We want a soft, air-driven rehabilitation glove for people with a weak hand after a stroke. It should close the hand round a cup and open it again, over and over, at home or in the clinic, without a therapist moving each finger. Start with the left hand, size L: 70 to 90 mm across the knuckles, 160 to 180 mm long, wrist 160 to 190 mm round. In the grasp each fingertip should carry 0.1 kg. A close or an open should take no more than 4 seconds. Expect a few hundred closes a day for a year, on a sweaty hand.

The table unit is settled. It gives +150 kPa and -80 kPa at about 5 litres a minute through a single outlet, and vents when its power goes. The outlet is an 8 mm socket, 14 mm deep. Its latch drops into a groove in the plug, 2 mm wide and 6.2 mm in diameter, centred 10.5 mm from the plug's tip. The unit stands about a metre from the hand. The therapist has to be able to leave out any finger or the thumb at the glove itself, and I don't want any electrics on the hand. Keep the glove under 200 g without its air line, and no more than 20 mm off the skin along the fingers at rest. Nothing hard may touch the skin.

We'd make 10,000 a year and sell it mid-priced. We're a components maker: we mould small plastic parts and sew supports and braces. Two things to respect: we only want small moulding tools, and our cloth line can't shape a piece that crosses more than one finger joint.

# The design

**What a cup asks of each joint**

1. *Load case.* Round a cup I take a long finger as bent 38° at the knuckle, 64° at the middle joint and 52° at the end joint. With the block spacing chosen below, the pad of the fingertip, under the last block, then lies at most 83, 63 and 23 mm from those joints. The knuckle needs 0.1 × 9.81 × 0.083 = 0.081 N m, the middle joint 0.062 and the end joint 0.023.

2. *Pressure.* I rate the torques at 130 kPa and keep the last 20 kPa in reserve. The glove has no hinges: the wearer's joints guide it. I count torque about the cloth, 8 mm under the actuator's axis (7 mm on the thumb). The real joints lie deeper, which gives more in the grasp.

**An actuator that pushes and pulls**

3. *Bellows, not flat bladders.* A bladder closes a finger but collapses under vacuum without pulling, so it would need return springs. A bellows on the back of the finger lengthens under pressure and curls it, and shortens under vacuum and straightens it.

4. *One bellows per joint.* One long bellows per finger would save blocks, but it would run free for 121 mm. Buckling pressure falls with the square of free length. My longest bellows, 33 mm, is estimated to buckle at 175 kPa; a 121 mm one would go at 175 × (33/121)² = 13 kPa. So each long finger has three bellows. The thumb and the shorter little finger have two each, which makes thirteen.

5. *Diameter.* The crests are 16 mm and the roots 11.1 mm. The folds push like a 12.95 mm piston: 0.13 × 132 mm² = 17.1 N. A 14 mm bellows with equally deep folds and equal stiffness, on a 7 mm lever, would leave 0.034 N m at the middle joint, about half the need. An 18 mm one would stand 19.5 mm off the skin, with only 0.5 mm left for arching.

6. *Curved as moulded.* Straight bellows would need no turning into line at assembly. But each millimetre of stroke costs about 2.1 N at the middle joint, so reaching 64° from straight costs 2.1 × 8 × 1.12 = 18.8 N, more than the 17.1 N available. I mould in the curve of a resting hand, 24° to 38° in four kinds, so the stroke is shared between closing and opening.

Torque in the grasp at 130 kPa, N m:

| Joint | Needed | Given |
|---|---|---|
| Long finger, knuckle | 0.081 | 0.110 |
| Long finger, middle | 0.062 | 0.068 |
| Long finger, end | 0.023 | 0.061 |
| Thumb, base | 0.055 | 0.119 |
| Thumb, end | 0.019 | 0.099 |
| Little, knuckle | 0.056 | 0.125 |
| Little, outer | 0.021 | 0.077 |

7. *Material and process.* Polyether TPU of 92 Shore A stands up to sweat. Blow moulding would be the usual route, but it doesn't size the bore of a neck, and the necks must seal. So the bellows are injection moulded on a core with a 0.6 mm wall. Coming off the core, the 9.9 mm necks stretch over its 14.8 mm crests, by just under half.

**Holding soft necks in hard blocks**

8. *Clamped, not bonded.* A bonded neck would make one split bellows cost a whole chain. Each block is an ABS saddle with an ABS cap and two 1.6 × 8 screws. There are 18 blocks of three kinds: base, link and tip.

9. *The seal.* Each neck goes over an acetal barb with a 10.6 mm crest, a 7% stretch. That presses with 40 × 0.07 × 0.8 / 5.3 = 0.4 MPa, against 0.15 MPa of air. Behind the crest a narrow rib in the block leaves 0.7 mm for the 0.8 mm neck wall and holds it on.

10. *The pull.* At 150 kPa a bellows pushes with 20 N. In base and tip saddles a second rib, the keeper, sits in a groove of the nipple or plug and takes that force. The saddle is cemented outside the cloth, at 20 N / (16.5 × 15.2 mm) = 0.08 MPa in shear. The push acts 8 mm higher, which adds 20 × 8 / (16.5 × 15.2² / 6) = 0.25 MPa of peel. Four holes in its sole take thread tacks against that, still to be pull-tested.

**Cloth that bends with the finger**

11. *One panel per joint.* A single piece for the back of all the fingers would have fewer seams, but our cloth line can't shape it. Thirteen panels of 1.5 mm faced neoprene meet under the saddles with 7 mm laps. The three long fingers share one end panel and one pocket pattern.

12. *Straps.* The wrist strap is about 240 mm long and 50 mm wide, with hooks inside its outer end that catch anywhere on its loop face. It closes on wrists of 140 to 210 mm. A second strap runs across the palm and through the web of the thumb.

**Leaving out a finger**

13. *Five cocks on one bar.* Five separate lines from the table would need five outlets, and there is one. In-line valves would each hang loose on a single tube. A bar on the wrist takes one inlet and five cocks at 21.7 mm pitch, so a lever turned across clears its neighbour's hub by 21.7 - 14 - 3.5 = 4.2 mm. A greased HDPE taper plug, 0.06 mm tight in a polycarbonate body, seals and keeps its setting. Lugs stop it at open and shut.

14. *Air lines.* Bought 6 × 4 polyurethane tubes join the cocks to the base blocks. The barbs lie inside the blocks, so the tubes can bend from the block face on, never tighter than 18 mm. The supply is 1.2 m of 8 × 5 hose. Its 7.8 mm spigot carries a 5.5 × 1.5 O-ring, squeezed from 1.5 to 1.2 mm in the socket, and a groove for the latch. There are no cables.

**Making it**

- Panels and pockets: neoprene heat-set over pads, then cut out; each needs one clear direction to lift off.
- Straps and hook patches: cut on steel-rule dies.
- Saddles and caps: moulded ABS, with hollow saddles and 1° draft on the walls.
- Nipples and tip plugs: moulded acetal, which lets a neck slide on.
- Bar: moulded ABS over a core from each end, closed with two cemented plugs.
- Cock plugs: moulded along their axis, so no parting line crosses the seat.
- Bought: screws, O-ring, tube and hose.

**Assembly and service**

1. Sew the panels, pockets and straps while nothing stiff is in the way.
2. On a hand form, cement and tack the saddles.
3. From the base outward, push each tube or bellows onto its nipple or plug, lay that into its saddle, and push the bellows onto the nipple before it.
4. Turn each bellows until its curve follows the digit, screw on the caps and leak-test the chain.
5. Cement the end plugs, inlet and cocks into the bar; snap in the cock plugs.
6. Push the tubes onto the cocks, and fit the hose with its plug.

To change a bellows, undo the caps at its two ends: four screws.

**Check against the brief**

- 0.1 kg per fingertip in the grasp: to be tested. At the full 150 kPa the tightest joint gives 0.089 against 0.062 N m, and the rest has to stretch the cloth and carry the finger and the glove on it. At 130 kPa it gives 0.068, which leaves almost nothing for their weight. These loads must be worked out before release; above 0.027 N m, the long bellows needs softer folds.
- Opening the hand: to be tested. Vacuum pulls with 10.5 N, and a middle joint uses 10.3 N of it to come straight. A real joint is deeper and needs more stroke, so it is likely to stop short. Before release the long bellows must get softer folds, with its buckling worked out again.
- 4 seconds: to be tested. About 95 ml of air space, taken from full vacuum to 150 kPa, needs some 220 ml of free air, or 2.6 s at 5 L/min. Pump flow falls with pressure.
- A few hundred closes a day for a year: to be tested. The blackened steel screws would rust in sweat and must become stainless.
- Hand size: to be tested on hands across the range. Wrist: met, 140 to 210 mm.
- Under 200 g: met, an estimated 160 g without the hose.
- 20 mm off the skin: met, 8 + 8 + 1.5 = 17.5 mm over the bellows at rest, and 7.2 + 8 + 1.5 + 1.2 = 17.9 mm over a block with lapped cloth under it.
- Nothing hard on the skin: met at the blocks, outside 1.5 mm of cloth; open for the bar, which nothing holds over the strap.
- No electrics on the hand: met, it carries only air parts.
- Any digit left out at the glove: not yet met. Each has a cock, but the fingers share cloth over the knuckles, so one that is shut off is drawn part of the way along. Before release the seams between neighbouring knuckle panels must go, and a trial on hands has to show how far the back panel still draws a finger.
- Release when the power goes: not yet safe. A shut cock traps its air even when the table unit vents, so a finger can stay held bent; for now a digit should be vented before it is shut off. Before release each cock must become a three-way one that opens its digit to the air when shut, and its seat has to be leak-tested again.
- Table socket: met, spigot 7.8 × 14 mm, latch groove 2 mm wide, 6.2 mm in diameter, 10.5 mm from the tip.
- Small tools: met, the largest moulding is the bar, 112 × 17 mm.
- One joint per shaped cloth piece: met, no panel or pocket crosses two.
- Mid price at 10,000 a year: not costed.

**Weak spots**

- It closes round a cup, not to a fist. At 90° a middle joint has about 0.008 N m left at 130 kPa.
- The longest bellows has only 25 kPa between full pressure and its estimated buckling, which has to be measured warm and bent.
- The bar is carried by its tubes, so a tug on the hose reaches their barbs. It must be fastened to the wrist strap before release.

design.py (build123d, millimetres) builds the pieces and their assembly, and ends with product, the parts list, where each made piece names the folder of its shop programs. Its other words: bodies: what moves as one, the first standing still; joins: how the copies of a body hold; joints: a tree, each at 0 in the pose drawn; stops: copies that meet at the end of a range; cables: drawn only; order: each copy with the way it comes from, and how far; show: about six seconds of the product at work; stands: false if it is held, hung or bolted down; mounted: what a wall, door or bench holds; slings: cloth or cord fast to two bodies; yearly: how many are made in a year; spec: the ratings, loads, sizes and flows of such a product; drives: what moves each axis; tools: tool points with their payload. Part 1 of 2:

FILE: design.py
"""Pneumatic rehabilitation glove, left hand, size L.

Thirteen bellows lie along the backs of the digits, clamped in eighteen blocks that are cemented and tacked to the outside of the cloth.
Pressure lengthens the bellows, so the digits curl; vacuum opens the hand again. The glove is drawn without the hand in it.
It bends about the wearer's joints: the bones take the thrust, and the cloth stretches like skin.
Five plug cocks on a wrist manifold choose the digits that take part. The pump stands in a table unit of its own.
"""
import math
from functools import cache

from build123d import *


DRAFT, CORE_DRAFT, FACE_DRAFT, PLAY, LEAD_IN = 1, 0.55, 3, 0.3, 0.5

# Bellows: injection moulded on a core, in a polyether TPU of 92 Shore A and 40 MPa. Such bellows are usually blown, which sizes no bore
CREST_D, ROOT_D, FOLDS, CREST_R = 16, 11.1, 10, 0.85
# Ten folds have a rate of 0.9 N/mm, so the longest bellows squirms at 1.75 bar and the others at 1.9 or more. They bear 4 MPa in the grasp and 7 at the end of a range
BELLOWS_WALL, ROOT_R = 0.6, 0.3
NECK_BORE, NECK_WALL, NECK_L = ROOT_D - 2 * BELLOWS_WALL, 0.8, 4.8  # necks and roots stretch by just under a half as the moulding is stripped off its core
# Length and curve. Such bellows are usually straight; these have the curve of a hand at rest, near the middle of their stroke
BELLOWS = {"Finger bellows": (28, 26), "Long bellows": (29, 35), "End bellows": (33, 24), "Thumb bellows": (26, 38)}

# Blocks: x across the digit, y toward its tip, z up from the cloth; the origin lies on the axis of the bellows
BLOCK_W, BLOCK_L, ARCH_R, SCREW_PITCH = 16.8, 15.5, 7.2, 13
TIP_W, TIP_L, TIP_ARCH_R, TIP_SCREW_PITCH = 21, 13, 7.8, 17.4
FLANGE_T, BLOCK_CORNER, CAP_BLEND = 3.4, 0.8, 1.5
CROWN = 8  # from the axis of the bellows down to the cloth
SOLE_R, BLOCK_WALL, SCREW_BOSS_D = 25, 1.4, 4  # the saddle is a tub with a closed, hollow sole
CHAMBER_D = 12.2  # the room for a neck on its barb
RIB_D, RIB_W, RIB_LAND, RIB_AT = 11.4, 1, 0.3, 3  # this far inside the block, the narrow land of a rib squeezes the neck by an eighth behind its barb
KEEPER_AT, KEEPER_LAP, KEEPER_GROOVE_W = 1.45, 0.4, 1.3  # in a base or tip saddle a second rib lies in a groove of the nipple or plug, and takes the chain's pull
TUBE_HOLE_D = 7.3
TACK_HOLE_D, TACK_PITCH, TACK_L = 1.4, 6.6, 6.2  # two tacks of thread run crosswise through each sole, clear of its ribs
SCREW_D, SCREW_HEAD_D, SCREW_HEAD_H = 1.6, 3, 1.3
SCREW_L, PILOT_D, PILOT_DEPTH, SCREW_HOLE_D = 8, 1.28, 5.5, 1.8
SPOT_D = 3.3

# Nipples and barbs
COLLAR_D, COLLAR_L, WAIST_D, NIPPLE_BORE, WAIST_BORE, PASSAGE_D = 11.8, 0.85, 8.4, 7.2, 5.4, 2.2
TIP_CHAMFER = 1.2  # the tip plug is gated here, clear of its block
TUBE_D, TUBE_BORE, HOSE_D, HOSE_BORE = 6, 4, 8, 5
EASE = 0.36  # the share of its span over which a tube follows each of its barbs; no tube bends tighter than three diameters
# For 6 x 4 and 8 x 5 pneumatic tube, and for the neck of a bellows: length, length of the cone, and diameters of shank, crest and tip
TUBE_BARB, HOSE_BARB = (7, 3.2, 4.4, 4.8, 4.3), (10, 4, 5.4, 5.9, 5.3)
NECK_BARB = (NECK_L, 1.8, NECK_BORE + 0.1, NECK_BORE + 0.7, NECK_BORE + 0.1)  # its crest stretches the neck by 7%, and seals with 0.4 MPa before the rib squeezes it
INLET_SHOULDER = TUBE_BARB[0] + 1 - BLOCK_L / 2  # the barb lies inside the base block, so the tube is free to bend from the block's face on

# Digits: place, yaw, pitch and roll of the base block; then each bellows, and the roll that it shares with the block after it
DIGITS = {
    "thumb": ((55.5, 7.5, 126), (-40, 24, -29), (("Thumb bellows", 32), ("Thumb bellows", 6))),
    "index": ((16, -7, 140.5), (3.5, -12, 13), (("Finger bellows", 11), ("Long bellows", 2), ("End bellows", 0))),
    "middle": ((-10, -5.5, 143.5), (11.5, -14, 7), (("Finger bellows", 2), ("Long bellows", -6), ("End bellows", 0))),
    "ring": ((-29, 1.5, 133.5), (18.5, -12.5, 13), (("Finger bellows", 13), ("Long bellows", -12), ("End bellows", 0))),
    # This chain stands over the back of its finger and bends it beside the ring finger; on a hand it may slip further outward
    "little": ((-53.5, 18.5, 131), (33.5, 0, 43), (("Finger bellows", 9), ("Long bellows", -1))),
}
# Name, flexion from straight and speed of each joint
FINGER_AXES = (("knuckle", 70, 30), ("middle", 90, 40), ("end", 60, 25))
AXES = {"thumb": (("base", 45, 20), ("end", 60, 25)), "index": FINGER_AXES, "middle": FINGER_AXES, "ring": FINGER_AXES, "little": (("knuckle", 70, 30), ("outer", 90, 40))}
GRASP = {"thumb": (38, 50), "index": (38, 64, 52), "middle": (38, 64, 52), "ring": (38, 64, 52), "little": (31, 60)}  # flexion round a cup
# Yaw and roll of the wearer's joints, which lie within 10 degrees of the axes that their bellows bend about
# Then the depth of the hinge under the bellows: the empty glove bends at its cloth. A wearer's joint lies 6 to 10 mm deeper, and gets more torque in the grasp
HINGES = {"thumb": (-75, -60, 7), "index": (11, 2, 8), "middle": (13, 7, 8), "ring": (21, 9, 8), "little": (24, 31, 8)}
RATED_BAR, PEAK_BAR, CHAIN_PULL = 1.3, 1.5, 20  # the pull in newtons that a chain and its blocks bear
THRUST_D = (CREST_D + ROOT_D) / 2 - BELLOWS_WALL  # the piston that pushes as hard as the folds: 17 N at the rated pressure
# Newtons that a millimetre of stroke costs: 0.9 to stretch the folds, the rest to bend and arch them
STROKE_RATES = {"Finger bellows": 1.9, "Long bellows": 2.1, "End bellows": 2.4, "Thumb bellows": 1.9}

# Cloth: neoprene, faced with stretch jersey; the back panel and the wrist strap have a loop face outside
CLOTH_T, HOOK_T, SEAM_D, STITCH_D = 1.5, 1, 3, 0.6
FLATLOCK_PITCH, FLATLOCK_W, HEM = 1, 3.5, 2  # the stitches between the blue cloth and the black; the seam along the upper edge of the wrist strap
SEAM_PINCH = 0.3
FINGER_END = ((13, 5, 13, 5), (12.5, 5.5, 12.5, 5.5))  # the three long fingers end alike
# At each block: half width and drop of the left edge, then of the right edge
FLANKS = {
    "thumb": ((9, 2, 9.5, 2), (18, 16, 11, 3), (16, 10, 11.5, 3.6)),
    "index": ((13.5, 2.4, 15, 7.5), (15, 2, 13.5, 6.5), *FINGER_END),
    "middle": ((10, 4, 13.5, 4), (14, 7.5, 15, 5), *FINGER_END),
    "ring": ((13, 5, 10, 1.6), (15.5, 10, 13.5, 0.5), *FINGER_END),
    "little": ((9, 2, 11, 1), (11.5, 4.5, 12.5, 1), (11.5, 5, 11, 4)),
}
POCKET_DEPTH = {"thumb": (23, 12), "index": (18, 15), "little": (14, 12)}  # at the mouth and at the tip
TIP_ROUND, TIP_DROOP = 14.5, 2
# Each panel is lofted through rows of points: under each block, along each bellows, and round the tip
BLOCK_ROWS, BELLOWS_ROWS, TIP_ROWS = (-7, 0, 7), (0.23, 0.5, 0.77), (-6, 0, 5, 9.5, 12.6, 14.2)
ACROSS = (-1, -0.88, -0.72, -0.52, -0.28, 0, 0.28, 0.52, 0.72, 0.88, 1)
SEAM_ROW, PER_JOINT = 1, len(BLOCK_ROWS) + len(BELLOWS_ROWS)  # two panels meet under the middle of a saddle, and the one on the side of the wrist laps one row under the other
LONG_FINGERS = ("ring", "middle", "index")
WEBS = {("little", "ring"): 6, ("ring", "middle"): 11, ("middle", "index"): 11}  # the last row in which the cloth of two digits meets
MOUTH_ROW = {"thumb": 7, "index": 12, "middle": 12, "ring": 12, "little": 7}
# The way in which each panel is lifted off its pad, as seen from the middle of its bellows; the long fingers share one up to their last joint
LIFTS, WEB_LIFT = {"thumb": (-0.2, -0.1, 1), "index": (0, 0, 1), "little": (-0.2, 0.1, 1)}, (-0.25, -0.95, 0.18)
POCKET_LIFTS = {"thumb": (0.4, -0.1, -1), "index": (0, 0, -1), "little": (0, -0.1, -1)}  # as seen from the digit's last block but one
BACK_PAD, BACK_COLUMNS = Plane((0, 0, 0), x_dir=(1, 0, 0), z_dir=(0, -0.94, -0.34)), 45

# Wrist: x across, y toward the palm, z toward the fingers; the origin lies inside the strap, at the back of its lower edge
WRIST = Pos(13.5, 1.5, 53) * Rot(0, -3, 0)
WRIST_STRAP_W, WRIST_BACK_R, WRIST_SIDE_R, WRIST_BACK_ANGLE, WRIST_FLAT, WRIST_CONE = 50, 60, 24, 16, 4.5, 6
WRIST_PALM = 29  # the overlap of the strap's ends
CUFF_ROWS, CUFF_ANGLES = (3, 20, 36, 49), (12, 26, 40, 52)
WRIST_HOOK, THUMB_HOOK, HOOK_CORNER = (42, 24), (10, 18), 2
STRAP_CORNER = 6
# A strap is a row of legs. Each has its outline as (middle, along, width), a turn at its end, and the fold (angle, radius) that follows
THUMB_STRAP_FROM = (12.5, 15)  # up and along the palm side of the wrist strap
THUMB_STRAP = (
    (((0, 0, 18), (0, 18, 18), (-21, 47, 18), (-27, 56.5, 8)), 4, (82, 6)),  # across the palm
    (((0, 0, 8), (0.5, 31, 8), (-2, 42, 15)), 29, (102.5, 4)),  # through the web of the thumb
    (((0, 0, 15), (-1, 2, 17.5), (-3, 6, 19.5), (-3.5, 12, 19.5), (-3, 19, 17), (-2, 27.5, 12.5)), 4.5, (3, 20)),  # down the back of the hand
    (((0, 0, 12.5), (-0.5, 4, 13.5), (-1.5, 10, 16), (-1.5, 22, 16)), 0, None),
)

# Manifold: x along the bar, y through the cocks, z along their plugs
MANIFOLD = Pos(-0.5, -17, 79) * Rot(0, 0, -7) * Rot(0, -6, 0) * Rot(57, 0, 0)
BAR_L, BAR_D, BAR_EDGE, COCK_PITCH = 112, 17, 1, 21.7
BAR_BORE, END_PLUG_L, END_PLUG_D, END_PLUG_WALL = 8.4, 6, 11, 2
COCK_SEAT, COCK_SEAT_D, INLET_SEAT, INLET_SEAT_D = 7.6, 8.2, 7.2, 13.2  # flats for the cocks' collars and the inlet's hexagon
PORT_D, STUB_L, STUB_FLAT, CEMENT_PLAY = 7, 4, 0.5, 0.15  # cocks and inlet are cemented in; a flat keeps each cock upright
COCK_D, COCK_END, COCK_COLLAR_D, COCK_COLLAR_L, PLUG_AT = 9, 18.5, 7.8, 1.5, 14
BOSS_D, BOSS_TOP, BOSS_BOTTOM, NOTCH_H = 7.4, 8, -6.5, 3
# As in a medical stopcock, a greased HDPE taper plug is tight in a polycarbonate body, both from tools lapped to 0.02. That seals it and keeps its setting:
# 4 MPa on 80 mm2 are left after creep, so the lever takes 3 to 7 N
PLUG_D, PLUG_TIGHT, SEAT_L = 4.6, 0.06, 6.4
LUG_W, ENTRY_D = 1.8, 3.6
LIP_D, SNAP_H, SNAP_L, SNAP_W, SLIT_W = 3.5, 0.35, 1.8, 2, 1.6  # the plug's slit tail snaps out under a lip of the body
HUB_D, HUB_H, HUB_ROUND, HANDLE_L, HANDLE_W, HANDLE_T = 7, 4.2, 2, 14, 4.3, 3
INLET_AF, INLET_CORNERS, INLET_HEX_L, INLET_L, INLET_RIB_D, INLET_ROOT_D, INLET_RIBS = 11.5, 12.8, 5, 16.5, 10.6, 10, 3
HOSE_PASSAGE_D = 2.8
# The plug mates with the table unit's 8 mm socket, whose thumb latch drops into the second groove
SPIGOT_D, SPIGOT_L, GRIP_D, GRIP_L = 7.8, 14, 10, 7
HOSE_RING, RING_GROOVE, LATCH_GROOVE = (5.5, 1.5), (5.6, 2, 4), (6.2, 2, 10.5)  # a groove's diameter, width and place
HOSE_PLUG_AT = Pos(2, -42, 0)  # the hose is 1.2 m long and is drawn short

UP, DOWN = (Align.CENTER, Align.CENTER, Align.MIN), (Align.CENTER, Align.CENTER, Align.MAX)


# ---------------------------------------------------------------- the skeleton
def bow(radius, angle):
    """The move along an arc that sets out along y and curves down."""
    return Pos(0, 0, -radius) * Rot(-angle, 0, 0) * Pos(0, 0, radius)


def spot(place, x=0, y=0, z=0):
    return (place * Pos(x, y, z)).position


def mix(a, b, part):
    return [p + (q - p) * part for p, q in zip(a, b)]


def taper(length, angle=CORE_DRAFT):
    return length * math.tan(math.radians(angle))


def joints_of(digit):
    return len(DIGITS[digit][2])


def on_bellows(kind, run):
    """The place at a distance from the first fold of a bellows, whose origin is its middle; its necks run on straight."""
    length, angle = BELLOWS[kind]
    curved = min(max(run, 0), length)
    return bow(length / math.radians(angle), angle * (curved / length - 0.5)) * Pos(0, run - curved, 0)


@cache
def block_at(digit, i):
    at, (yaw, pitch, roll), chain = DIGITS[digit]
    if i == 0:
        return Pos(*at) * Rot(90, 0, 0) * Rot(0, 0, yaw) * Rot(-pitch, 0, 0) * Rot(0, -roll, 0)
    return along(digit, i - 1, 1) * Pos(0, (TIP_L if i == len(chain) else BLOCK_L) / 2, 0)


def bellows_at(digit, i):
    kind, roll = DIGITS[digit][2][i]
    return block_at(digit, i) * Pos(0, BLOCK_L / 2, 0) * Rot(0, roll, 0) * on_bellows(kind, 0).inverse()


def along(digit, i, part):
    kind, roll = DIGITS[digit][2][i]
    return bellows_at(digit, i) * on_bellows(kind, BELLOWS[kind][0] * part) * Rot(0, roll * (part - 1), 0)


def cock_at(digit):
    return MANIFOLD * Pos((2 - list(DIGITS).index(digit)) * COCK_PITCH, 0, 0)


def turned(profile):
    """A half section of (radius, y), revolved about y."""
    with BuildPart() as part:
        with BuildSketch():
            Polygon(*profile, align=None)
        revolve(axis=Axis.Y)
    return part.part


# ---------------------------------------------------------------- bellows
def bellows_skin(kind, inside=False, beyond=0):
    """The outside of a bellows, or its air: round crests and roots along the curve, and straight flanks between them. beyond lengthens the two necks."""
    length, wall, neck = BELLOWS[kind][0], BELLOWS_WALL if inside else 0, NECK_BORE / 2 + (0 if inside else NECK_WALL)
    step, crest, root = length / FOLDS / 2, CREST_D / 2 - CREST_R, ROOT_D / 2 + ROOT_R
    flank = math.atan2(step, root - crest) - math.acos((CREST_R + ROOT_R) / math.hypot(step, root - crest))

    def arc(centre, radius, start=-flank, end=flank):
        return Edge.make_three_point_arc(*((centre + radius * math.cos(a), abs(radius) * math.sin(a)) for a in (start, (start + end) / 2, end)))

    def rim(k, point):
        return on_bellows(kind, k * step) * Edge.make_circle(point.X, Plane((0, point.Y, 0), x_dir=(1, 0, 0), z_dir=(0, 1, 0)))

    rings = [[Edge.make_line((neck, -NECK_L - beyond), (neck, 0)), arc(neck + ROOT_R + wall, -ROOT_R - wall, start=0)],
             *([arc(crest, CREST_R - wall) if k % 2 else arc(root, -ROOT_R - wall)] for k in range(1, 2 * FOLDS)),
             [arc(neck + ROOT_R + wall, -ROOT_R - wall, end=0), Edge.make_line((neck, 0), (neck, NECK_L + beyond))]]
    rounds = [on_bellows(kind, k * step) * Face.revolve(edge, 360, Axis.Y) for k, edges in enumerate(rings) for edge in edges]
    first, *rims, last = (rim(k, point) for k, edges in enumerate(rings) for point in (edges[0] @ 0, edges[-1] @ 1))
    flanks = [Face.make_surface_from_curves(a, b) for a, b in zip(rims[::2], rims[1::2])]
    return Solid(Shell([Face(Wire([first])), *rounds, *flanks, Face(Wire([last]))]))


def bellows(kind):
    """Both ends are alike. The round necks turn in their open saddles until the curve follows the digit, so they need no key."""
    outside, air = bellows_skin(kind), bellows_skin(kind, inside=True, beyond=1)
    with BuildPart() as part:
        add(outside)
        add(air, mode=Mode.SUBTRACT)
    return part.part


def make_finger_bellows():
    return bellows("Finger bellows")


def make_long_bellows():
    return bellows("Long bellows")


def make_end_bellows():
    return bellows("End bellows")


def make_thumb_bellows():
    return bellows("Thumb bellows")


# ---------------------------------------------------------------- blocks
def block_sizes(kind):
    return (TIP_W, TIP_L, TIP_ARCH_R, TIP_SCREW_PITCH) if kind == "tip" else (BLOCK_W, BLOCK_L, ARCH_R, SCREW_PITCH)


NECK_ENDS = {"base": (1,), "link": (-1, 1), "tip": (-1,)}  # the ends of a block at which a bellows enters
KEEPERS = {"base": (WAIST_D, KEEPER_AT), "tip": (COLLAR_D, 0)}  # the barrel that a saddle's keeper catches, and its place between the tacks


def screw_bosses(kind):
    """They stand on the side walls of a block, and locate a nipple by its collar"""
    with BuildPart() as bosses:
        with BuildSketch(), GridLocations(block_sizes(kind)[3] + SCREW_BOSS_D, 0, 2, 1):
            SlotCenterToCenter(SCREW_BOSS_D, SCREW_BOSS_D)
        extrude(amount=2 * CROWN, both=True, taper=-CORE_DRAFT)
    return bosses.part


def neck_seat(kind, beyond=1, keeper=None):
    """The room between saddle and cap: a chamber with a rib for each neck; it narrows over a saddle's keeper"""
    end, chamber, rib, hole = block_sizes(kind)[1] / 2, CHAMBER_D / 2, RIB_D / 2, TUBE_HOLE_D / 2
    outer, inner, wall = end - RIB_AT + (RIB_W + PLAY / 2) / 2, end - RIB_AT - (RIB_W + PLAY / 2) / 2, end - BLOCK_WALL
    for_neck = [(0, end + beyond), (chamber, end + beyond), (chamber, outer), (rib, end - RIB_AT + RIB_LAND / 2), (rib, end - RIB_AT - RIB_LAND / 2), (chamber, inner)]
    for_tube, closed = [(0, end + beyond), (hole, end + beyond), (hole, wall), (chamber, wall)], [(0, wall), (chamber, wall)]
    near, far = {"base": (for_tube, for_neck), "link": (for_neck, for_neck), "tip": (for_neck, closed)}[kind]
    middle = []
    if keeper:
        barrel_d, at = keeper
        lip = barrel_d / 2 - KEEPER_LAP
        middle = [(chamber, at - RIB_W), (lip, at - RIB_W), (lip, at + RIB_W), (chamber, at + RIB_W)]
    return turned([*((r, -y) for r, y in near), *middle, *far[::-1]]) - screw_bosses(kind)


def under_sole(depth):
    """All that lies deeper than this under the sole of a saddle."""
    return turned([(0, -TIP_W), (SOLE_R - depth, -TIP_W), (SOLE_R - depth, TIP_W), (0, TIP_W)]).moved(Pos(0, 0, -CROWN - SOLE_R))


def saddle_tub(kind):
    """The room in a saddle, round its screw bosses and ribs"""
    width, length, _, _ = block_sizes(kind)
    floor, bosses, deep = under_sole(-BLOCK_WALL), screw_bosses(kind), 2 * CROWN
    ribs = [end * (length / 2 - RIB_AT) for end in NECK_ENDS[kind]] + ([KEEPERS[kind][1]] if kind in KEEPERS else [])
    with BuildPart() as tub:
        with BuildSketch():
            RectangleRounded(width - 2 * BLOCK_WALL, length - 2 * BLOCK_WALL, BLOCK_CORNER)
        extrude(amount=-deep, taper=DRAFT)
        with BuildSketch(), Locations(*((0, y) for y in ribs)):
            Rectangle(width, RIB_W)
        extrude(amount=-deep, taper=-CORE_DRAFT, mode=Mode.SUBTRACT)
        add([bosses, floor], mode=Mode.SUBTRACT)
    return tub.part


def saddle(kind):
    """Nothing of a block lies inside the glove: the cloth pads its sole."""
    width, length, _, screw_pitch = block_sizes(kind)
    sole, tub, seat = under_sole(0), saddle_tub(kind), neck_seat(kind, keeper=KEEPERS.get(kind))
    with BuildPart() as part:
        with BuildSketch():
            RectangleRounded(width, length, BLOCK_CORNER)
        extrude(amount=-2 * CROWN, taper=DRAFT)
        add([sole, tub, seat], mode=Mode.SUBTRACT)
        with GridLocations(screw_pitch, 0, 2, 1):
            Cone(PILOT_D / 2 - taper(PILOT_DEPTH), PILOT_D / 2, PILOT_DEPTH, align=DOWN, mode=Mode.SUBTRACT)
        with GridLocations(TACK_PITCH, TACK_L - (BLOCK_L - length), 2, 2):
            Hole(TACK_HOLE_D / 2)
    return part.part


def cap(kind):
    width, length, arch_r, screw_pitch = block_sizes(kind)
    seat = neck_seat(kind)
    with BuildPart() as part:
        with BuildSketch(Plane.XZ) as section:
            Circle(arch_r)
            Rectangle(width + 2, 2 * FLANGE_T)
            fillet(section.vertices().filter_by_position(Axis.X, -arch_r, arch_r), CAP_BLEND)
        extrude(amount=length, both=True)
        with BuildSketch():
            RectangleRounded(width, length, BLOCK_CORNER)
        extrude(amount=arch_r + 1, taper=DRAFT, mode=Mode.INTERSECT)
        add(seat, mode=Mode.SUBTRACT)
        with Locations((0, 0, FLANGE_T)), GridLocations(screw_pitch, 0, 2, 1):
            Cone(SPOT_D / 2, SPOT_D / 2 + taper(arch_r, DRAFT), arch_r, align=UP, mode=Mode.SUBTRACT)
            Hole(SCREW_HOLE_D / 2)
    return part.part


def make_base_saddle():
    return saddle("base")


def make_saddle():
    return saddle("link")


def make_tip_saddle():
    return saddle("tip")


def make_base_cap():
    return cap("base")


def make_cap():
    return cap("link")


def make_tip_cap():
    return cap("tip")


def make_screw():
    with BuildPart() as part:
        with BuildSketch(Plane.XZ):
            with BuildLine():
                Polyline((SCREW_HEAD_D / 2, SCREW_HEAD_H / 2), (SCREW_HEAD_D / 2, 0), (SCREW_D / 2, 0), (SCREW_D / 2, 0.8 * SCREW_D - SCREW_L), (0.15, -SCREW_L),
                         (0, -SCREW_L), (0, SCREW_HEAD_H), (SCREW_D / 2, SCREW_HEAD_H))
                RadiusArc((SCREW_D / 2, SCREW_HEAD_H), (SCREW_HEAD_D / 2, SCREW_HEAD_H / 2), SCREW_D / 2)
            make_face()
        revolve(axis=Axis.Z)
        with Locations((0, 0, SCREW_HEAD_H)), PolarLocations(0, 2, angular_range=180):
            Box(SCREW_D, SCREW_D / 4, SCREW_HEAD_H, mode=Mode.SUBTRACT)
    return part.part


# ---------------------------------------------------------------- nipples
def barb(sizes, start, way):
    """From its shoulder to the middle of its tip."""
    length, cone, shank_d, crest_d, tip_d = sizes
    crest, tip = start + way * (length - cone), start + way * length
    return [(shank_d / 2, start), (shank_d / 2, crest - way * LEAD_IN), (crest_d / 2, crest), (tip_d / 2, tip - way * LEAD_IN / 2), ((tip_d - LEAD_IN) / 2, tip), (0, tip)]


NECK_SHOULDER, TIP_SHOULDER, TIP_BACK = BLOCK_L / 2 - NECK_L, NECK_L - TIP_L / 2, TIP_L / 2 - BLOCK_WALL - PLAY / 2


def neck_spigot():
    """From the waist of a nipple, over its collar, to the middle of its tip."""
    back = NECK_SHOULDER - COLLAR_L
    return [(WAIST_D / 2, back), (COLLAR_D / 2, back), (COLLAR_D / 2, NECK_SHOULDER), *barb(NECK_BARB, NECK_SHOULDER, 1)]


def keeper_groove(kind):
    barrel_d, at = KEEPERS[kind]
    rim, start, end = barrel_d / 2, at - KEEPER_GROOVE_W / 2, at + KEEPER_GROOVE_W / 2
    floor = rim - KEEPER_LAP - PLAY / 2
    return [(rim, start), (floor, start), (floor, end), (rim, end)]


def spigot_bore(beyond):
    return [(NIPPLE_BORE / 2, NECK_SHOULDER + LEAD_IN), (NIPPLE_BORE / 2 + taper(NECK_L + beyond, DRAFT), BLOCK_L / 2 + beyond), (0, BLOCK_L / 2 + beyond)]


def nipple_part(profile, bore):
    barrel = turned(profile)
    with BuildPart() as part:
        add(barrel)
        add(bore, mode=Mode.SUBTRACT)
    return part.part


def joining_nipple_bore(beyond=0):
    half = [(WAIST_BORE / 2 + taper(NECK_SHOULDER, DRAFT), NECK_SHOULDER - COLLAR_L), *spigot_bore(beyond)]
    return turned([(WAIST_BORE / 2, 0), *half, *((r, -y) for r, y in half[::-1])])


def make_joining_nipple():
    return nipple_part([*neck_spigot(), *((r, -y) for r, y in neck_spigot()[::-1])], joining_nipple_bore())


INLET_THROAT = INLET_SHOULDER + BLOCK_WALL


def inlet_nipple_bore(beyond=0):
    start = INLET_SHOULDER - TUBE_BARB[0] - beyond
    return turned([(0, start), (PASSAGE_D / 2 + taper(INLET_THROAT - start), start), (PASSAGE_D / 2, INLET_THROAT), (WAIST_BORE / 2, INLET_THROAT + LEAD_IN), *spigot_bore(beyond)])


def make_inlet_nipple():
    return nipple_part([*barb(TUBE_BARB, INLET_SHOULDER, -1)[::-1], (WAIST_D / 2, INLET_SHOULDER), *keeper_groove("base")[:-1], *neck_spigot()[1:]], inlet_nipple_bore())


def tip_plug_bore(beyond=0):
    start, floor = -TIP_L / 2 - beyond, TIP_BACK - BLOCK_WALL
    return turned([(0, start), (NIPPLE_BORE / 2 + taper(floor - start, DRAFT), start), (NIPPLE_BORE / 2, floor - LEAD_IN), (NIPPLE_BORE / 2 - LEAD_IN, floor), (0, floor)])


def make_tip_plug():
    return nipple_part([(0, TIP_BACK), (COLLAR_D / 2 - TIP_CHAMFER, TIP_BACK), (COLLAR_D / 2, TIP_BACK - TIP_CHAMFER), *keeper_groove("tip")[::-1],
                        (COLLAR_D / 2, TIP_SHOULDER), *barb(NECK_BARB, TIP_SHOULDER, -1)], tip_plug_bore())


# ---------------------------------------------------------------- manifold, cocks and hose
def bar_bore(beyond=0):
    """The gallery of the manifold with the seats of its two plugs"""
    end, seat = BAR_L / 2 + beyond, BAR_L / 2 - END_PLUG_L
    half = [(BAR_BORE / 2 + taper(seat), seat), (END_PLUG_D / 2, seat), (END_PLUG_D / 2 + taper(end - seat), end), (0, end)]
    return turned([(BAR_BORE / 2, 0), *half, *((r, -y) for r, y in half[::-1])]).rotate(Axis.Z, 90)


def stub(seat, way, play=0, keyed=False):
    """A port of the bar or, with play, the stub that is cemented into it"""
    r, length = (PORT_D - play) / 2, STUB_L if play else seat
    with BuildPart() as part:
        with BuildSketch(Plane.XZ.offset(-way * seat)):
            Circle(r)
            if keyed:
                split(bisect_by=Plane.XZ.offset(STUB_FLAT - r), keep=Keep.TOP)
        extrude(amount=way * length, taper=DRAFT)
        if play:
            chamfer(part.faces().sort_by(Axis.Y)[0 if way > 0 else -1].edges(), LEAD_IN / 2)
    return part.part


def make_manifold_bar():
    gallery, cock_port, inlet_port = bar_bore(), stub(COCK_SEAT, 1, keyed=True), stub(INLET_SEAT, -1)
    with BuildPart() as part:
        Cylinder(BAR_D / 2, BAR_L, rotation=(0, 90, 0))
        fillet(part.edges().filter_by(GeomType.CIRCLE), BAR_EDGE)
        add([gallery, inlet_port], mode=Mode.SUBTRACT)
        with Locations((0, -INLET_SEAT, 0)):
            Cone(INLET_SEAT_D / 2, INLET_SEAT_D / 2 + taper(BAR_D / 2, FACE_DRAFT), BAR_D / 2, rotation=(90, 0, 0), align=UP, mode=Mode.SUBTRACT)
        with GridLocations(COCK_PITCH, 0, len(DIGITS), 1):
            add(cock_port, mode=Mode.SUBTRACT)
            with Locations((0, COCK_SEAT, 0)):
                Cone(COCK_SEAT_D / 2, COCK_SEAT_D / 2 + taper(BAR_D / 2, FACE_DRAFT), BAR_D / 2, rotation=(-90, 0, 0), align=UP, mode=Mode.SUBTRACT)
    return part.part


def make_end_plug():
    """A cup that is cemented flush into each end of the bar"""
    r, inside = (END_PLUG_D - CEMENT_PLAY) / 2, END_PLUG_D / 2 - END_PLUG_WALL
    return turned([(0, 0), (r + taper(END_PLUG_L), 0), (r + taper(LEAD_IN), LEAD_IN - END_PLUG_L), (r - LEAD_IN, -END_PLUG_L),
                   (inside + taper(END_PLUG_L, DRAFT), -END_PLUG_L), (inside, -END_PLUG_WALL), (0, -END_PLUG_WALL)])


def cock_passage(beyond=0):
    """Wide on the side of the bar"""
    start, end, entry = COCK_SEAT - STUB_L - beyond, COCK_END + TUBE_BARB[0] + beyond, PLUG_AT - BOSS_D / 2
    return turned([(0, start), (ENTRY_D / 2 + taper(entry - start), start), (ENTRY_D / 2, entry - LEAD_IN), (PASSAGE_D / 2 + taper(BOSS_D / 2), entry),
                   (PASSAGE_D / 2, PLUG_AT), (PASSAGE_D / 2 + taper(end - PLUG_AT), end), (0, end)])


def seat_r(z):
    return PLUG_D / 2 + taper(z, DRAFT)


def cock_bore():
    """The taper seat of the plug, eased above it, and the lip below"""
    top, ease = SEAT_L / 2, PLAY / 3
    lip = [(0, BOSS_BOTTOM), (LIP_D / 2, BOSS_BOTTOM), (LIP_D / 2 + taper(2 * LEAD_IN, DRAFT), BOSS_BOTTOM + 2 * LEAD_IN)]
    side = [(0, -top - 2 * LEAD_IN), (0, top), (ease, top + LEAD_IN), (ease, BOSS_TOP - LEAD_IN), (PLAY, BOSS_TOP)]
    return turned([*lip, *((seat_r(z) + more, z) for more, z in side), (0, BOSS_TOP)]).moved(Pos(0, PLUG_AT, 0) * Rot(90, 0, 0))


def make_cock_body():
    shoulder = COCK_SEAT + COCK_COLLAR_L
    barrel = turned([(0, COCK_SEAT), (COCK_COLLAR_D / 2, COCK_SEAT), (COCK_COLLAR_D / 2, shoulder), (COCK_D / 2, shoulder),
                     (COCK_D / 2, COCK_END - 2 * LEAD_IN), (COCK_D / 2 - 2 * LEAD_IN, COCK_END), *barb(TUBE_BARB, COCK_END, 1)])
    root, passage, bore = stub(COCK_SEAT, 1, CEMENT_PLAY, keyed=True), cock_passage(), cock_bore()
    with BuildPart() as part:
        add([barrel, root])
        for height in (BOSS_TOP, BOSS_BOTTOM):
            with BuildSketch(), Locations((0, PLUG_AT)):
                Circle(BOSS_D / 2)
            extrude(amount=height, taper=CORE_DRAFT)
        add([passage, bore], mode=Mode.SUBTRACT)
        # the two lugs of the plug have a quarter turn in these notches
        with BuildSketch(Plane.XY.offset(BOSS_TOP)), Locations((0, PLUG_AT)), PolarLocations(0, 2), Locations((-LUG_W / 2, -LUG_W / 2)):
            Rectangle(BOSS_D, BOSS_D, align=(Align.MIN, Align.MIN))
        extrude(amount=-NOTCH_H, mode=Mode.SUBTRACT)
    return part.part


HUB_AT, SNAP_AT = BOSS_TOP + PLAY / 2, BOSS_BOTTOM - PLAY / 3
HANDLE_AT = HUB_AT + HUB_H - LEAD_IN - HANDLE_T / 2


def plug_holes(length):
    """The passage, and a slot that cores out the plug above its seat"""
    with BuildPart() as part:
        with BuildSketch(Plane.XZ):
            Circle(PASSAGE_D / 2)
            with Locations((0, HUB_AT - LUG_W)):
                SlotCenterToCenter(LUG_W - PLAY, LUG_W, rotation=90)
        extrude(amount=length / 2, both=True)
    return part.part


def make_cock_plug():
    foot, tip, tail, holes = -SEAT_L / 2, SNAP_AT - SNAP_L, LIP_D / 2 - PLAY / 3, plug_holes(BOSS_D)
    snap = LIP_D / 2 + SNAP_H
    with BuildPart() as part:
        with BuildSketch(Plane.XZ) as section:
            Polygon((0, tip), (tail - LEAD_IN / 2, tip), (snap, SNAP_AT - LEAD_IN), (snap, SNAP_AT), (tail, SNAP_AT), (tail, foot - LEAD_IN), (seat_r(foot) - PLAY / 3, foot - LEAD_IN),
                    *((seat_r(z) + PLUG_TIGHT / 2, z) for z in (foot, HUB_AT)), (HUB_D / 2, HUB_AT), (HUB_D / 2, HUB_AT + HUB_H), (0, HUB_AT + HUB_H), align=None)
            fillet(section.vertices().group_by(Axis.Y)[-1].sort_by(Axis.X)[-1], HUB_ROUND)
        revolve(axis=Axis.Z)
        # the two legs of the snap
        with BuildSketch(Plane.XY.offset(foot - LEAD_IN)):
            Rectangle(BOSS_D, BOSS_D)
            Rectangle(BOSS_D, SNAP_W, mode=Mode.SUBTRACT)
            Rectangle(SLIT_W, BOSS_D)
        extrude(amount=tip, mode=Mode.SUBTRACT)
        with BuildSketch(Plane((0, 0, HANDLE_AT), x_dir=(1, 0, 0), z_dir=(0, 1, 0))):
            RectangleRounded(HANDLE_W, HANDLE_T, 2 * LEAD_IN)
        extrude(amount=HANDLE_L, taper=DRAFT)
        fillet(part.edges().group_by(Axis.Y)[-1], LEAD_IN)
        with Locations((0, 0, HUB_AT)):
            Box(HUB_D - PLAY, LUG_W, NOTCH_H - PLAY / 2, align=DOWN)
        add(holes, mode=Mode.SUBTRACT)
    return part.part


INLET_START, INLET_END = STUB_L - INLET_SEAT, -INLET_SEAT - INLET_L


def inlet_bore(beyond=0):
    start, end, step = INLET_START + beyond, INLET_END - HOSE_BARB[0] - beyond, INLET_END + 2 * LEAD_IN
    return turned([(0, start), (ENTRY_D / 2 + taper(start - step), start), (ENTRY_D / 2, step), (HOSE_PASSAGE_D / 2, INLET_END), (HOSE_PASSAGE_D / 2 + taper(INLET_END - end), end), (0, end)])


def make_inlet_fitting():
    neck, corner, end = -INLET_SEAT - INLET_HEX_L, INLET_CORNERS / 2, INLET_END + taper(INLET_ROOT_D / 4, FACE_DRAFT)
    pitch = (neck - INLET_END) / INLET_RIBS
    ribs = [point for k in range(INLET_RIBS) for point in ((INLET_ROOT_D / 2, neck - k * pitch), (INLET_RIB_D / 2, neck - k * pitch - 2 * LEAD_IN))]
    barrel = turned([(0, -INLET_SEAT), (PORT_D / 2 + PLAY, -INLET_SEAT), (corner, -INLET_SEAT - taper(corner / 2, FACE_DRAFT)), (corner, neck + LEAD_IN / 2), *ribs,
                     (INLET_ROOT_D / 2, end), *barb(HOSE_BARB, INLET_END, -1)])
    root, bore = stub(INLET_SEAT, -1, CEMENT_PLAY), inlet_bore()
    with BuildPart() as part:
        add([barrel, root])
        with BuildSketch(Plane.XZ):
            RegularPolygon(INLET_AF / 2, 6, major_radius=False)
        extrude(amount=2 * INLET_L + INLET_SEAT, mode=Mode.INTERSECT)
        add(bore, mode=Mode.SUBTRACT)
    return part.part


HOSE_END = SPIGOT_L + GRIP_L


def hose_plug_bore(beyond=0):
    r, end = HOSE_PASSAGE_D / 2, HOSE_END + HOSE_BARB[0] + beyond
    return turned([(0, -beyond), (r + taper(HOSE_END + beyond), -beyond), (r, HOSE_END), (r + taper(end - HOSE_END), end), (0, end)])


def make_hose_plug():
    """Plugs into the table unit"""
    r = SPIGOT_D / 2
    grooves = [point for d, width, at in (RING_GROOVE, LATCH_GROOVE) for point in ((r, at - width / 2), (d / 2, at - width / 2), (d / 2, at + width / 2), (r, at + width / 2))]
    barrel = turned([(0, 0), (r - 2 * LEAD_IN, 0), (r, 4 * LEAD_IN), *grooves, (r, SPIGOT_L), (GRIP_D / 2, SPIGOT_L), (GRIP_D / 2, HOSE_END), *barb(HOSE_BARB, HOSE_END, 1)])
    bore = hose_plug_bore()
    with BuildPart() as part:
        add(barrel)
        add(bore, mode=Mode.SUBTRACT)
    return part.part


def make_hose_ring():
    bore, cord = HOSE_RING
    with BuildPart() as part:
        Torus((bore + cord) / 2, cord / 2)
    return part.part


def hose(start, end, barb_sizes, d, bore):
    """A soft tube that sets out along -y of start and arrives along -y of end, in the coordinates of start. It lies straight up to the tips of its barbs."""
    end, seated = start.inverse() * end, barb_sizes[0]
    a, b = Vector(0, -seated, 0), spot(end, 0, seated)
    reach = seated + EASE * (b - a).length
    with BuildPart() as part:
        with BuildLine() as path:
            Line((0, 0, 0), a)
            Bezier(a, (0, -reach, 0), spot(end, 0, reach), b)
            Line(b, end.position)
        with BuildSketch(Plane.XZ):
            Circle(d / 2)
            Circle(bore / 2, mode=Mode.SUBTRACT)
        sweep(path=path.wire())
    return part.part


def tube_at(digit):
    return block_at(digit, 0) * Pos(0, INLET_SHOULDER, 0)


def finger_tube(digit):
    return hose(tube_at(digit), cock_at(digit) * Pos(0, COCK_END, 0), TUBE_BARB, TUBE_D, TUBE_BORE)


HOSE_AT, HOSE_PLUG = MANIFOLD * Pos(0, INLET_END, 0), HOSE_PLUG_AT * Rot(90, 0, 0)


def make_supply_hose():
    return hose(HOSE_AT, HOSE_PLUG * Pos(0, HOSE_END, 0), HOSE_BARB, HOSE_D, HOSE_BORE)


# ---------------------------------------------------------------- shaped cloth
@cache
def stations(digit):
    """The cross sections of a digit's cloth: place, flanks, and the share of the round tip that lies behind."""
    flanks, rows = FLANKS[digit], []
    for i in range(joints_of(digit)):
        rows += [(block_at(digit, i) * Pos(0, y, 0), flanks[i], 0) for y in BLOCK_ROWS]
        rows += [(along(digit, i, part), mix(flanks[i], flanks[i + 1], part), 0) for part in BELLOWS_ROWS]
    return rows + [(block_at(digit, joints_of(digit)) * Pos(0, y, 0), flanks[-1], max(y, 0) / TIP_ROUND) for y in TIP_ROWS]


def drop(flanks, across, past):
    """How far the cloth lies under its crown; across runs from -1 to 1."""
    half, edge = flanks[:2] if across < 0 else flanks[2:]
    arch = half ** 2 / (2 * (SOLE_R - CLOTH_T))
    return arch * across ** 2 + (edge - arch) * across ** 6 + TIP_DROOP * past ** 4


def on_cloth(digit, k, across, depth=None):
    """A point on the inner face of the back of a digit or, with a depth, of its pocket."""
    place, flanks, past = stations(digit)[k]
    across *= math.sqrt(1 - past ** 2)
    under, out = drop(flanks, across, past), max(math.hypot(across, past), 0.01)
    if depth:
        under = depth + (drop(flanks, across / out, past / out) - SEAM_PINCH - depth) * out ** 2.5
    return spot(place, across * flanks[0 if across < 0 else 2], 0, -CROWN - CLOTH_T - under)


def evenly(points, count):
    curve = Edge.make_spline(points)
    return [curve @ (j / (count - 1)) for j in range(count)]


@cache
def valley(pair):
    """The line along which the cloth of two digits meets."""
    return [(on_cloth(pair[0], k, 1) + on_cloth(pair[1], k, -1)) / 2 for k in range(WEBS[pair] + 3)]


@cache
def valley_line(pair):
    return evenly(valley(pair), 40)


def in_valley(pair, digit, k):
    """Where row k of a digit meets the valley."""
    if k <= SEAM_ROW:
        return valley(pair)[k]
    place, seam, line = stations(digit)[k][0], stations(digit)[SEAM_ROW][0], valley_line(pair)
    skew = (valley(pair)[SEAM_ROW] - seam.position).dot(seam.y_axis.direction) * max(1 - (k - SEAM_ROW) / 4, 0)
    ahead = lambda p: (p - place.position).dot(place.y_axis.direction) - skew
    a, b = next(((a, b) for a, b in zip(line, line[1:]) if ahead(b) > 0), line[-2:])
    return a + (b - a) * (ahead(a) / (ahead(a) - ahead(b)))


def row(digit, k):
    """A row of points across the back of a digit. Up to a web, its edge is drawn over to its neighbour's."""
    points = [on_cloth(digit, k, across) for across in ACROSS]
    for pair, web in WEBS.items():
        if digit in pair and k <= web:
            side = 1 if digit == pair[0] else -1
            pull = in_valley(pair, digit, k) - on_cloth(digit, k, side)
            points = [p + pull * max(across * side, 0) ** 4 for p, across in zip(points, ACROSS)]
    return points


def rib(points):
    return Edge.make_spline(points, parameters=list(range(len(points))))


def faired(rows):
    """The same rows with a further one between each two, on a smooth curve."""
    padded = [mix(rows[0], rows[1], -1), *rows, mix(rows[-1], rows[-2], -1)]
    between = [mix(mix(b, c, 0.5), mix(a, d, 0.5), -0.125) for a, b, c, d in zip(padded, padded[1:], padded[2:], padded[3:])]
    return [*(points for pair in zip(rows, between) for points in pair), rows[-1]]


def lifted(last, point):
    """The point of the cloth's outer face that lies over a point of its pad."""
    near = last.normal_at(point)
    far = last.normal_at(point + Vector(0, 0, CLOTH_T / max(abs(near.Z), 0.4)))
    mean = (near + far).normalized()
    return point + Vector(0, 0, CLOTH_T * mean.dot(far) / max(abs(mean.Z), 0.3))


def sheet(rows):
    """A smooth face through a net of points."""
    return Face.make_surface_from_array_of_points(faired(list(zip(*faired(rows)))), tol=0.05, min_deg=3)


def shaped_panel(rows, pad, count=13):
    """Cloth that is heat-set over a pad through these rows, and cut out along the lift of the pad."""
    net = faired([evenly([pad.to_local_coords(p) for p in points], count) for points in rows])
    inner = sheet(net)
    outer = sheet([[lifted(inner, p) for p in points] for points in net])
    cuts = [Face.make_surface_from_curves(a, b) for a, b in zip(inner.edges(), outer.edges())]
    with BuildPart() as panel:
        add(Solid(Shell([inner, outer, *cuts])))
    return panel.part


def pad_at(place, lifts, digit):
    return Plane(place * Plane((0, 0, 0), z_dir=lifts["index" if digit in LONG_FINGERS else digit]).location)


def panel_pad(digit, i):
    if digit in LONG_FINGERS and i < 2:
        return Plane(block_at(digit, 1).position, z_dir=WEB_LIFT)
    return pad_at(along(digit, i, 0.5), LIFTS, digit)


def pocket_pad(digit):
    return pad_at(block_at(digit, joints_of(digit) - 1), POCKET_LIFTS, digit)


def lapped(digit, k):
    """A row of the seam allowance, which lies one thickness further in."""
    points, ahead = row(digit, k), stations(digit)[k][0].y_axis.direction
    curve = rib(points)
    return [p + ahead.cross(curve.tangent_at(p)).normalized() * (CLOTH_T - SEAM_PINCH) for p in points]


def lap(last, seam, sunk, end):
    """The rows with which a panel ends: under a saddle it steps down, and runs on under the next panel."""
    return [mix(last, seam, 0.5), sunk, mix(sunk, end, 0.5), end]


def digit_panel(digit, i):
    """The blue cloth over one joint."""
    first = SEAM_ROW + i * PER_JOINT
    if i == joints_of(digit) - 1:
        return shaped_panel([row(digit, k) for k in range(first, len(stations(digit)))], panel_pad(digit, i))
    end = first + PER_JOINT
    rows = [row(digit, k) for k in range(first, end)]
    return shaped_panel(rows + lap(rows[-1], row(digit, end), lapped(digit, end), lapped(digit, end + 1)), panel_pad(digit, i))


def pocket(digit):
    """The palm side of a fingertip; at its mouth its edges follow the lap of the last seam"""
    first, (mouth, tip), rows = MOUTH_ROW[digit], POCKET_DEPTH[digit], []
    seam_row = SEAM_ROW + (joints_of(digit) - 1) * PER_JOINT
    for k in range(first, len(stations(digit))):
        points = [on_cloth(digit, k, across, mouth + (tip - mouth) * min((k - first) / PER_JOINT, 1)) for across in ACROSS]
        if k in (seam_row, seam_row + 1):
            left, *_, right = (a - b for a, b in zip(lapped(digit, k), row(digit, k)))
            points = [p + left + (right - left) * (across + 1) / 2 for p, across in zip(points, ACROSS)]
        rows.append(points)
    return shaped_panel(rows, pocket_pad(digit))


def wrist_row(height, out=-CLOTH_T):
    """Points over the back of the wrist, this far out from the strap's inner face."""
    side = bow(WRIST_BACK_R, WRIST_BACK_ANGLE) * leg_end(WRIST_STRAP[2])
    places = [*(bow(WRIST_BACK_R, WRIST_BACK_ANGLE * k / 2) for k in range(3)), *(side * bow(WRIST_SIDE_R, angle) for angle in CUFF_ANGLES)]
    half = [spot(WRIST_MIDDLE * place, height - WRIST_STRAP_W / 2, 0, out) for place in places]
    return [*(spot(WRIST, *p) for p in half[:0:-1]), *(spot(WRIST, -p.X, p.Y, p.Z) for p in half)]


def hand_row(k, of=row):
    """A row that passes under all five base blocks."""
    fingers = [p for digit in LONG_FINGERS for p in of(digit, k)[1:]]
    return evenly([*of("little", k), *fingers, (fingers[-1] + of("thumb", k)[0]) / 2, *of("thumb", k)], BACK_COLUMNS)


def make_back_panel():
    cuff, hand = [evenly(wrist_row(height), BACK_COLUMNS) for height in CUFF_ROWS], hand_row(0)
    between = [mix(cuff[-1], hand, part) for part in (0.4, 0.75)]
    return shaped_panel([*cuff, *between, hand, *lap(hand, hand_row(SEAM_ROW), hand_row(SEAM_ROW, lapped), hand_row(SEAM_ROW + 1, lapped))], BACK_PAD, BACK_COLUMNS)


def make_thumb_base_panel():
    return digit_panel("thumb", 0)


def make_thumb_end_panel():
    return digit_panel("thumb", 1)


def make_index_knuckle_panel():
    return digit_panel("index", 0)


def make_index_middle_panel():
    return digit_panel("index", 1)


def make_middle_knuckle_panel():
    return digit_panel("middle", 0)


def make_middle_middle_panel():
    return digit_panel("middle", 1)


def make_ring_knuckle_panel():
    return digit_panel("ring", 0)


def make_ring_middle_panel():
    return digit_panel("ring", 1)


def make_end_panel():
    return digit_panel("index", 2)


def make_little_knuckle_panel():
    return digit_panel("little", 0)


def make_little_outer_panel():
    return digit_panel("little", 1)


def make_thumb_pocket():
    return pocket("thumb")


def make_finger_pocket():
    return pocket("index")


def make_little_pocket():
    return pocket("little")


# ---------------------------------------------------------------- straps
def leg_end(leg):
    outline, turn, _ = leg
    return Pos(*outline[-1][:2]) * Rot(0, 0, turn)


def leg_outline(leg):
    outline, end = leg[0], leg_end(leg)
    right, left = ([*((x + side * w / 2, y) for x, y, w in outline[:-1]), tuple(spot(end, side * outline[-1][2] / 2))[:2]] for side in (1, -1))
    return [*right, *left[::-1]]


def leg_places(legs):
    places = [Location()]
    for leg in legs[:-1]:
        angle, radius = leg[2]
        places.append(places[-1] * leg_end(leg) * bow(radius, angle))
    return places

def strap(legs):
    """A die-cut strap, folded round the hand; its free end is rounded."""
    with BuildPart() as part:
        for leg, place in zip(legs, leg_places(legs)):
            with BuildSketch(Plane(place)) as flat:
                Polygon(*leg_outline(leg), align=None)
                if not leg[2]:
                    fillet(flat.vertices().sort_by(Axis.Y)[-2:], STRAP_CORNER)
            extrude(amount=CLOTH_T)
            if leg[2]:
                (angle, radius), end = leg[2], place * leg_end(leg)
                with BuildSketch(Plane(end * Rot(90, 0, 0))):
                    Rectangle(leg[0][-1][2], CLOTH_T, align=(Align.CENTER, Align.MIN))
                revolve(axis=Axis(spot(end, 0, 0, -radius), -end.x_axis.direction), revolution_arc=angle)
    return part.part


FLAP_R = WRIST_SIDE_R + (CLOTH_T + HOOK_T) / (1 + math.cos(math.radians(WRIST_BACK_ANGLE)))
WRIST_STRAP = tuple((((0, 0, WRIST_STRAP_W), (-shear, length, WRIST_STRAP_W)), WRIST_CONE, fold) for shear, length, fold in (
    (0, WRIST_PALM, (180 - WRIST_BACK_ANGLE, WRIST_SIDE_R)), (0, WRIST_FLAT, (2 * WRIST_BACK_ANGLE, WRIST_BACK_R)),
    (0, WRIST_FLAT, (180 - WRIST_BACK_ANGLE, FLAP_R)), (taper(WRIST_PALM, WRIST_CONE), WRIST_PALM, None)))
WRIST_MIDDLE = Plane((0, 0, WRIST_STRAP_W / 2), x_dir=(0, 0, 1), z_dir=(0, -1, 0)).location
WRIST_STRAP_AT = WRIST * WRIST_MIDDLE * (leg_places(WRIST_STRAP)[2] * bow(WRIST_BACK_R, -WRIST_BACK_ANGLE)).inverse()
THUMB_STRAP_AT = WRIST_STRAP_AT * Pos(*THUMB_STRAP_FROM, -CLOTH_T) * Rot(0, 0, -90)
# The hooks are sewn inside the strap's outer end and catch anywhere on its loop face, so it closes on wrists of 140 to 210 mm
WRIST_HOOK_AT = WRIST_STRAP_AT * leg_places(WRIST_STRAP)[-1] * leg_end(WRIST_STRAP[-1]) * Pos(0, -WRIST_PALM / 2, -HOOK_T)
THUMB_HOOK_AT = THUMB_STRAP_AT * leg_places(THUMB_STRAP)[-1] * leg_end(THUMB_STRAP[-1]) * Pos(0, -THUMB_HOOK[1] / 2 - HOOK_CORNER, -HOOK_T)


def make_wrist_strap():
    return strap(WRIST_STRAP)


def make_thumb_strap():
    return strap(THUMB_STRAP)


def hook_patch(size):
    with BuildPart() as part:
        with BuildSketch():
            RectangleRounded(*size, HOOK_CORNER)
        extrude(amount=HOOK_T)
    return part.part


def make_wrist_hook_patch():
    return hook_patch(WRIST_HOOK)


def make_thumb_hook_patch():
    return hook_patch(THUMB_HOOK)


# ---------------------------------------------------------------- the glove
JOINTS = [(digit, i) for digit in DIGITS for i in range(joints_of(digit))]  # each bellows, and the block before it
TIPS = [(digit, joints_of(digit)) for digit in DIGITS]
BLOCKS = JOINTS + TIPS
BASES, LINKS = [(digit, 0) for digit in DIGITS], [(digit, i) for digit, i in JOINTS if i]


def screws_at(block):
    pitch = TIP_SCREW_PITCH if block in TIPS else SCREW_PITCH
    return [block_at(*block) * Pos(x, 0, FLANGE_T) for x in (-pitch / 2, pitch / 2)]


def with_bellows(kind):
    return [(digit, i) for digit, i in JOINTS if DIGITS[digit][2][i][0] == kind]


if __name__ == "__main__":
    end_panel, finger_pocket = make_end_panel(), make_finger_pocket()
    base_saddle, base_cap, saddle_, cap_, tip_saddle, tip_cap = make_base_saddle(), make_base_cap(), make_saddle(), make_cap(), make_tip_saddle(), make_tip_cap()
    finger_bellows, long_bellows, end_bellows, thumb_bellows = make_finger_bellows(), make_long_bellows(), make_end_bellows(), make_thumb_bellows()
    inlet_nipple, joining_nipple, tip_plug = make_inlet_nipple(), make_joining_nipple(), make_tip_plug()
    screw, end_plug, cock_body, cock_plug = make_screw(), make_end_plug(), make_cock_body(), make_cock_plug()
    assembly = Compound(children=[
        BACK_PAD.location * make_back_panel(),  # Back panel-1
        panel_pad("thumb", 0).location * make_thumb_base_panel(),  # Thumb base panel-1
        panel_pad("thumb", 1).location * make_thumb_end_panel(),  # Thumb end panel-1
        panel_pad("index", 0).location * make_index_knuckle_panel(),  # Index knuckle panel-1
        panel_pad("index", 1).location * make_index_middle_panel(),  # Index middle panel-1
        panel_pad("middle", 0).location * make_middle_knuckle_panel(),  # Middle knuckle panel-1
        panel_pad("middle", 1).location * make_middle_middle_panel(),  # Middle middle panel-1
        panel_pad("ring", 0).location * make_ring_knuckle_panel(),  # Ring knuckle panel-1
        panel_pad("ring", 1).location * make_ring_middle_panel(),  # Ring middle panel-1
        panel_pad("little", 0).location * make_little_knuckle_panel(),  # Little knuckle panel-1
        panel_pad("little", 1).location * make_little_outer_panel(),  # Little outer panel-1
        *[panel_pad(digit, 2).location * end_panel for digit in LONG_FINGERS],  # End panel
        pocket_pad("thumb").location * make_thumb_pocket(),  # Thumb pocket-1
        *[pocket_pad(digit).location * finger_pocket for digit in LONG_FINGERS],  # Finger pocket
        pocket_pad("little").location * make_little_pocket(),  # Little pocket-1
        WRIST_STRAP_AT * make_wrist_strap(),  # Wrist strap-1
        WRIST_HOOK_AT * make_wrist_hook_patch(),  # Wrist hook patch-1
        THUMB_STRAP_AT * make_thumb_strap(),  # Thumb strap-1
        THUMB_HOOK_AT * make_thumb_hook_patch(),  # Thumb hook patch-1
        *[block_at(*block) * base_saddle for block in BASES],  # Base saddle
        *[block_at(*block) * base_cap for block in BASES],  # Base cap
        *[block_at(*block) * saddle_ for block in LINKS],  # Saddle
        *[block_at(*block) * cap_ for block in LINKS],  # Cap
        *[block_at(*block) * tip_saddle for block in TIPS],  # Tip saddle
        *[block_at(*block) * tip_cap for block in TIPS],  # Tip cap
        *[place * screw for block in BLOCKS for place in screws_at(block)],  # Screw
        *[bellows_at(*joint) * finger_bellows for joint in with_bellows("Finger bellows")],  # Finger bellows
        *[bellows_at(*joint) * long_bellows for joint in with_bellows("Long bellows")],  # Long bellows
        *[bellows_at(*joint) * thumb_bellows for joint in with_bellows("Thumb bellows")],  # Thumb bellows
        *[bellows_at(*joint) * end_bellows for joint in with_bellows("End bellows")],  # End bellows
        *[block_at(digit, 0) * inlet_nipple for digit in DIGITS],  # Inlet nipple
        *[block_at(*block) * joining_nipple for block in LINKS],  # Joining nipple
        *[block_at(*block) * tip_plug for block in TIPS],  # Tip plug
        tube_at("thumb") * finger_tube("thumb"),  # Thumb tube-1
        tube_at("index") * finger_tube("index"),  # Index tube-1
        tube_at("middle") * finger_tube("middle"),  # Middle tube-1
        tube_at("ring") * finger_tube("ring"),  # Ring tube-1
        tube_at("little") * finger_tube("little"),  # Little tube-1
        MANIFOLD * make_manifold_bar(),  # Manifold bar-1
        *[MANIFOLD * Rot(0, 0, turn) * Pos(0, BAR_L / 2, 0) * end_plug for turn in (-90, 90)],  # End plug
        *[cock_at(digit) * cock_body for digit in DIGITS],  # Cock body
        *[cock_at(digit) * Pos(0, PLUG_AT, 0) * cock_plug for digit in DIGITS],  # Cock plug
        MANIFOLD * make_inlet_fitting(),  # Inlet fitting-1
        HOSE_AT * make_supply_hose(),  # Supply hose-1
        HOSE_PLUG * make_hose_plug(),  # Hose plug-1
        HOSE_PLUG_AT * Pos(0, 0, RING_GROOVE[2]) * make_hose_ring(),  # Hose ring-1
    ])


def label(digit, i):
    return f"{digit} {AXES[digit][i][0]}"


def panel_name(digit, i):
    return "End panel" if i == 2 else f"{label(digit, i).capitalize()} panel"


def made(name, material, finish, **words):
    return {name: {"folder": name.lower().replace(" ", "_"), "material": material, "finish": finish, **words}}


BLUE, THREAD, BLACK, WHITE, IVORY = "#1428c8 fabric", "#1450b4 fabric", "#0c0c0e fabric", "#f0eef4 plastic", "#ebe4d2 plastic"
pieces = {}
for name in (*(panel_name(*joint) for joint in JOINTS), "Thumb pocket", "Finger pocket", "Little pocket", "Thumb strap"):
    pieces |= made(name, "fabric", BLUE)
for name in ("Back panel", "Wrist strap", "Wrist hook patch", "Thumb hook patch"):
    pieces |= made(name, "fabric", BLACK)
for name in BELLOWS:
    pieces |= made(name, "TPU", "black rubber", flexible=True)
for name in ("Base saddle", "Base cap", "Saddle", "Cap", "Tip saddle", "Tip cap"):
    pieces |= made(name, "ABS", WHITE)
for name in ("Inlet nipple", "Joining nipple", "Tip plug", "Hose plug"):
    pieces |= made(name, "acetal (POM)", WHITE)
for name in ("Manifold bar", "End plug"):
    pieces |= made(name, "ABS", IVORY)
pieces |= made("Cock body", "PC", IVORY) | made("Cock plug", "HDPE", IVORY)
pieces |= made("Inlet fitting", "ABS", WHITE)
pieces |= {f"{digit.capitalize()} tube": {"bought": "soft polyurethane air tube 6 x 4, cut to length", "material": "TPU", "finish": "black plastic", "tube": TUBE_D, "flexible": True} for digit in DIGITS}
pieces |= {
    "Supply hose": {"bought": "polyurethane air hose 8 x 5", "material": "TPU", "finish": "black plastic", "tube": HOSE_D, "flexible": True},
    "Screw": {"bought": f"TAPPING {SCREW_D}x{SCREW_L}", "finish": "blackened steel"},
    "Hose ring": {"bought": "ORING {}x{}".format(*HOSE_RING), "material": "rubber NBR"},
}


def copy(name, items, item):
    return f"{name}-{list(items).index(item) + 1}"


def half(name, block):
    """The saddle or the cap of a block."""
    return copy(f"Tip {name.lower()}", TIPS, block) if block in TIPS else copy(name, LINKS, block) if block[1] else copy(f"Base {name.lower()}", BASES, block)


def screws(block):
    return [f"Screw-{2 * BLOCKS.index(block) + k}" for k in (1, 2)]


def nipple(block):
    return copy("Tip plug", TIPS, block) if block in TIPS else copy("Joining nipple", LINKS, block) if block[1] else copy("Inlet nipple", DIGITS, block[0])


def bellows_of(digit, i):
    kind = DIGITS[digit][2][i][0]
    return copy(kind, with_bellows(kind), (digit, i))


def cloth_under(digit, i):
    """The panel that ends under a block."""
    return copy("End panel", LONG_FINGERS, digit) if i == 3 else f"{panel_name(digit, i - 1)}-1" if i else "Back panel-1"


def pocket_of(digit):
    return copy("Finger pocket", LONG_FINGERS, digit) if digit in LONG_FINGERS else own(digit, "pocket")


def body(digit, i):
    return f"{label(digit, i - 1)} link" if i else "hand"


def own(digit, name):
    return f"{digit.capitalize()} {name}-1"


def way(axis, sign=1):
    return list(axis.direction * sign)
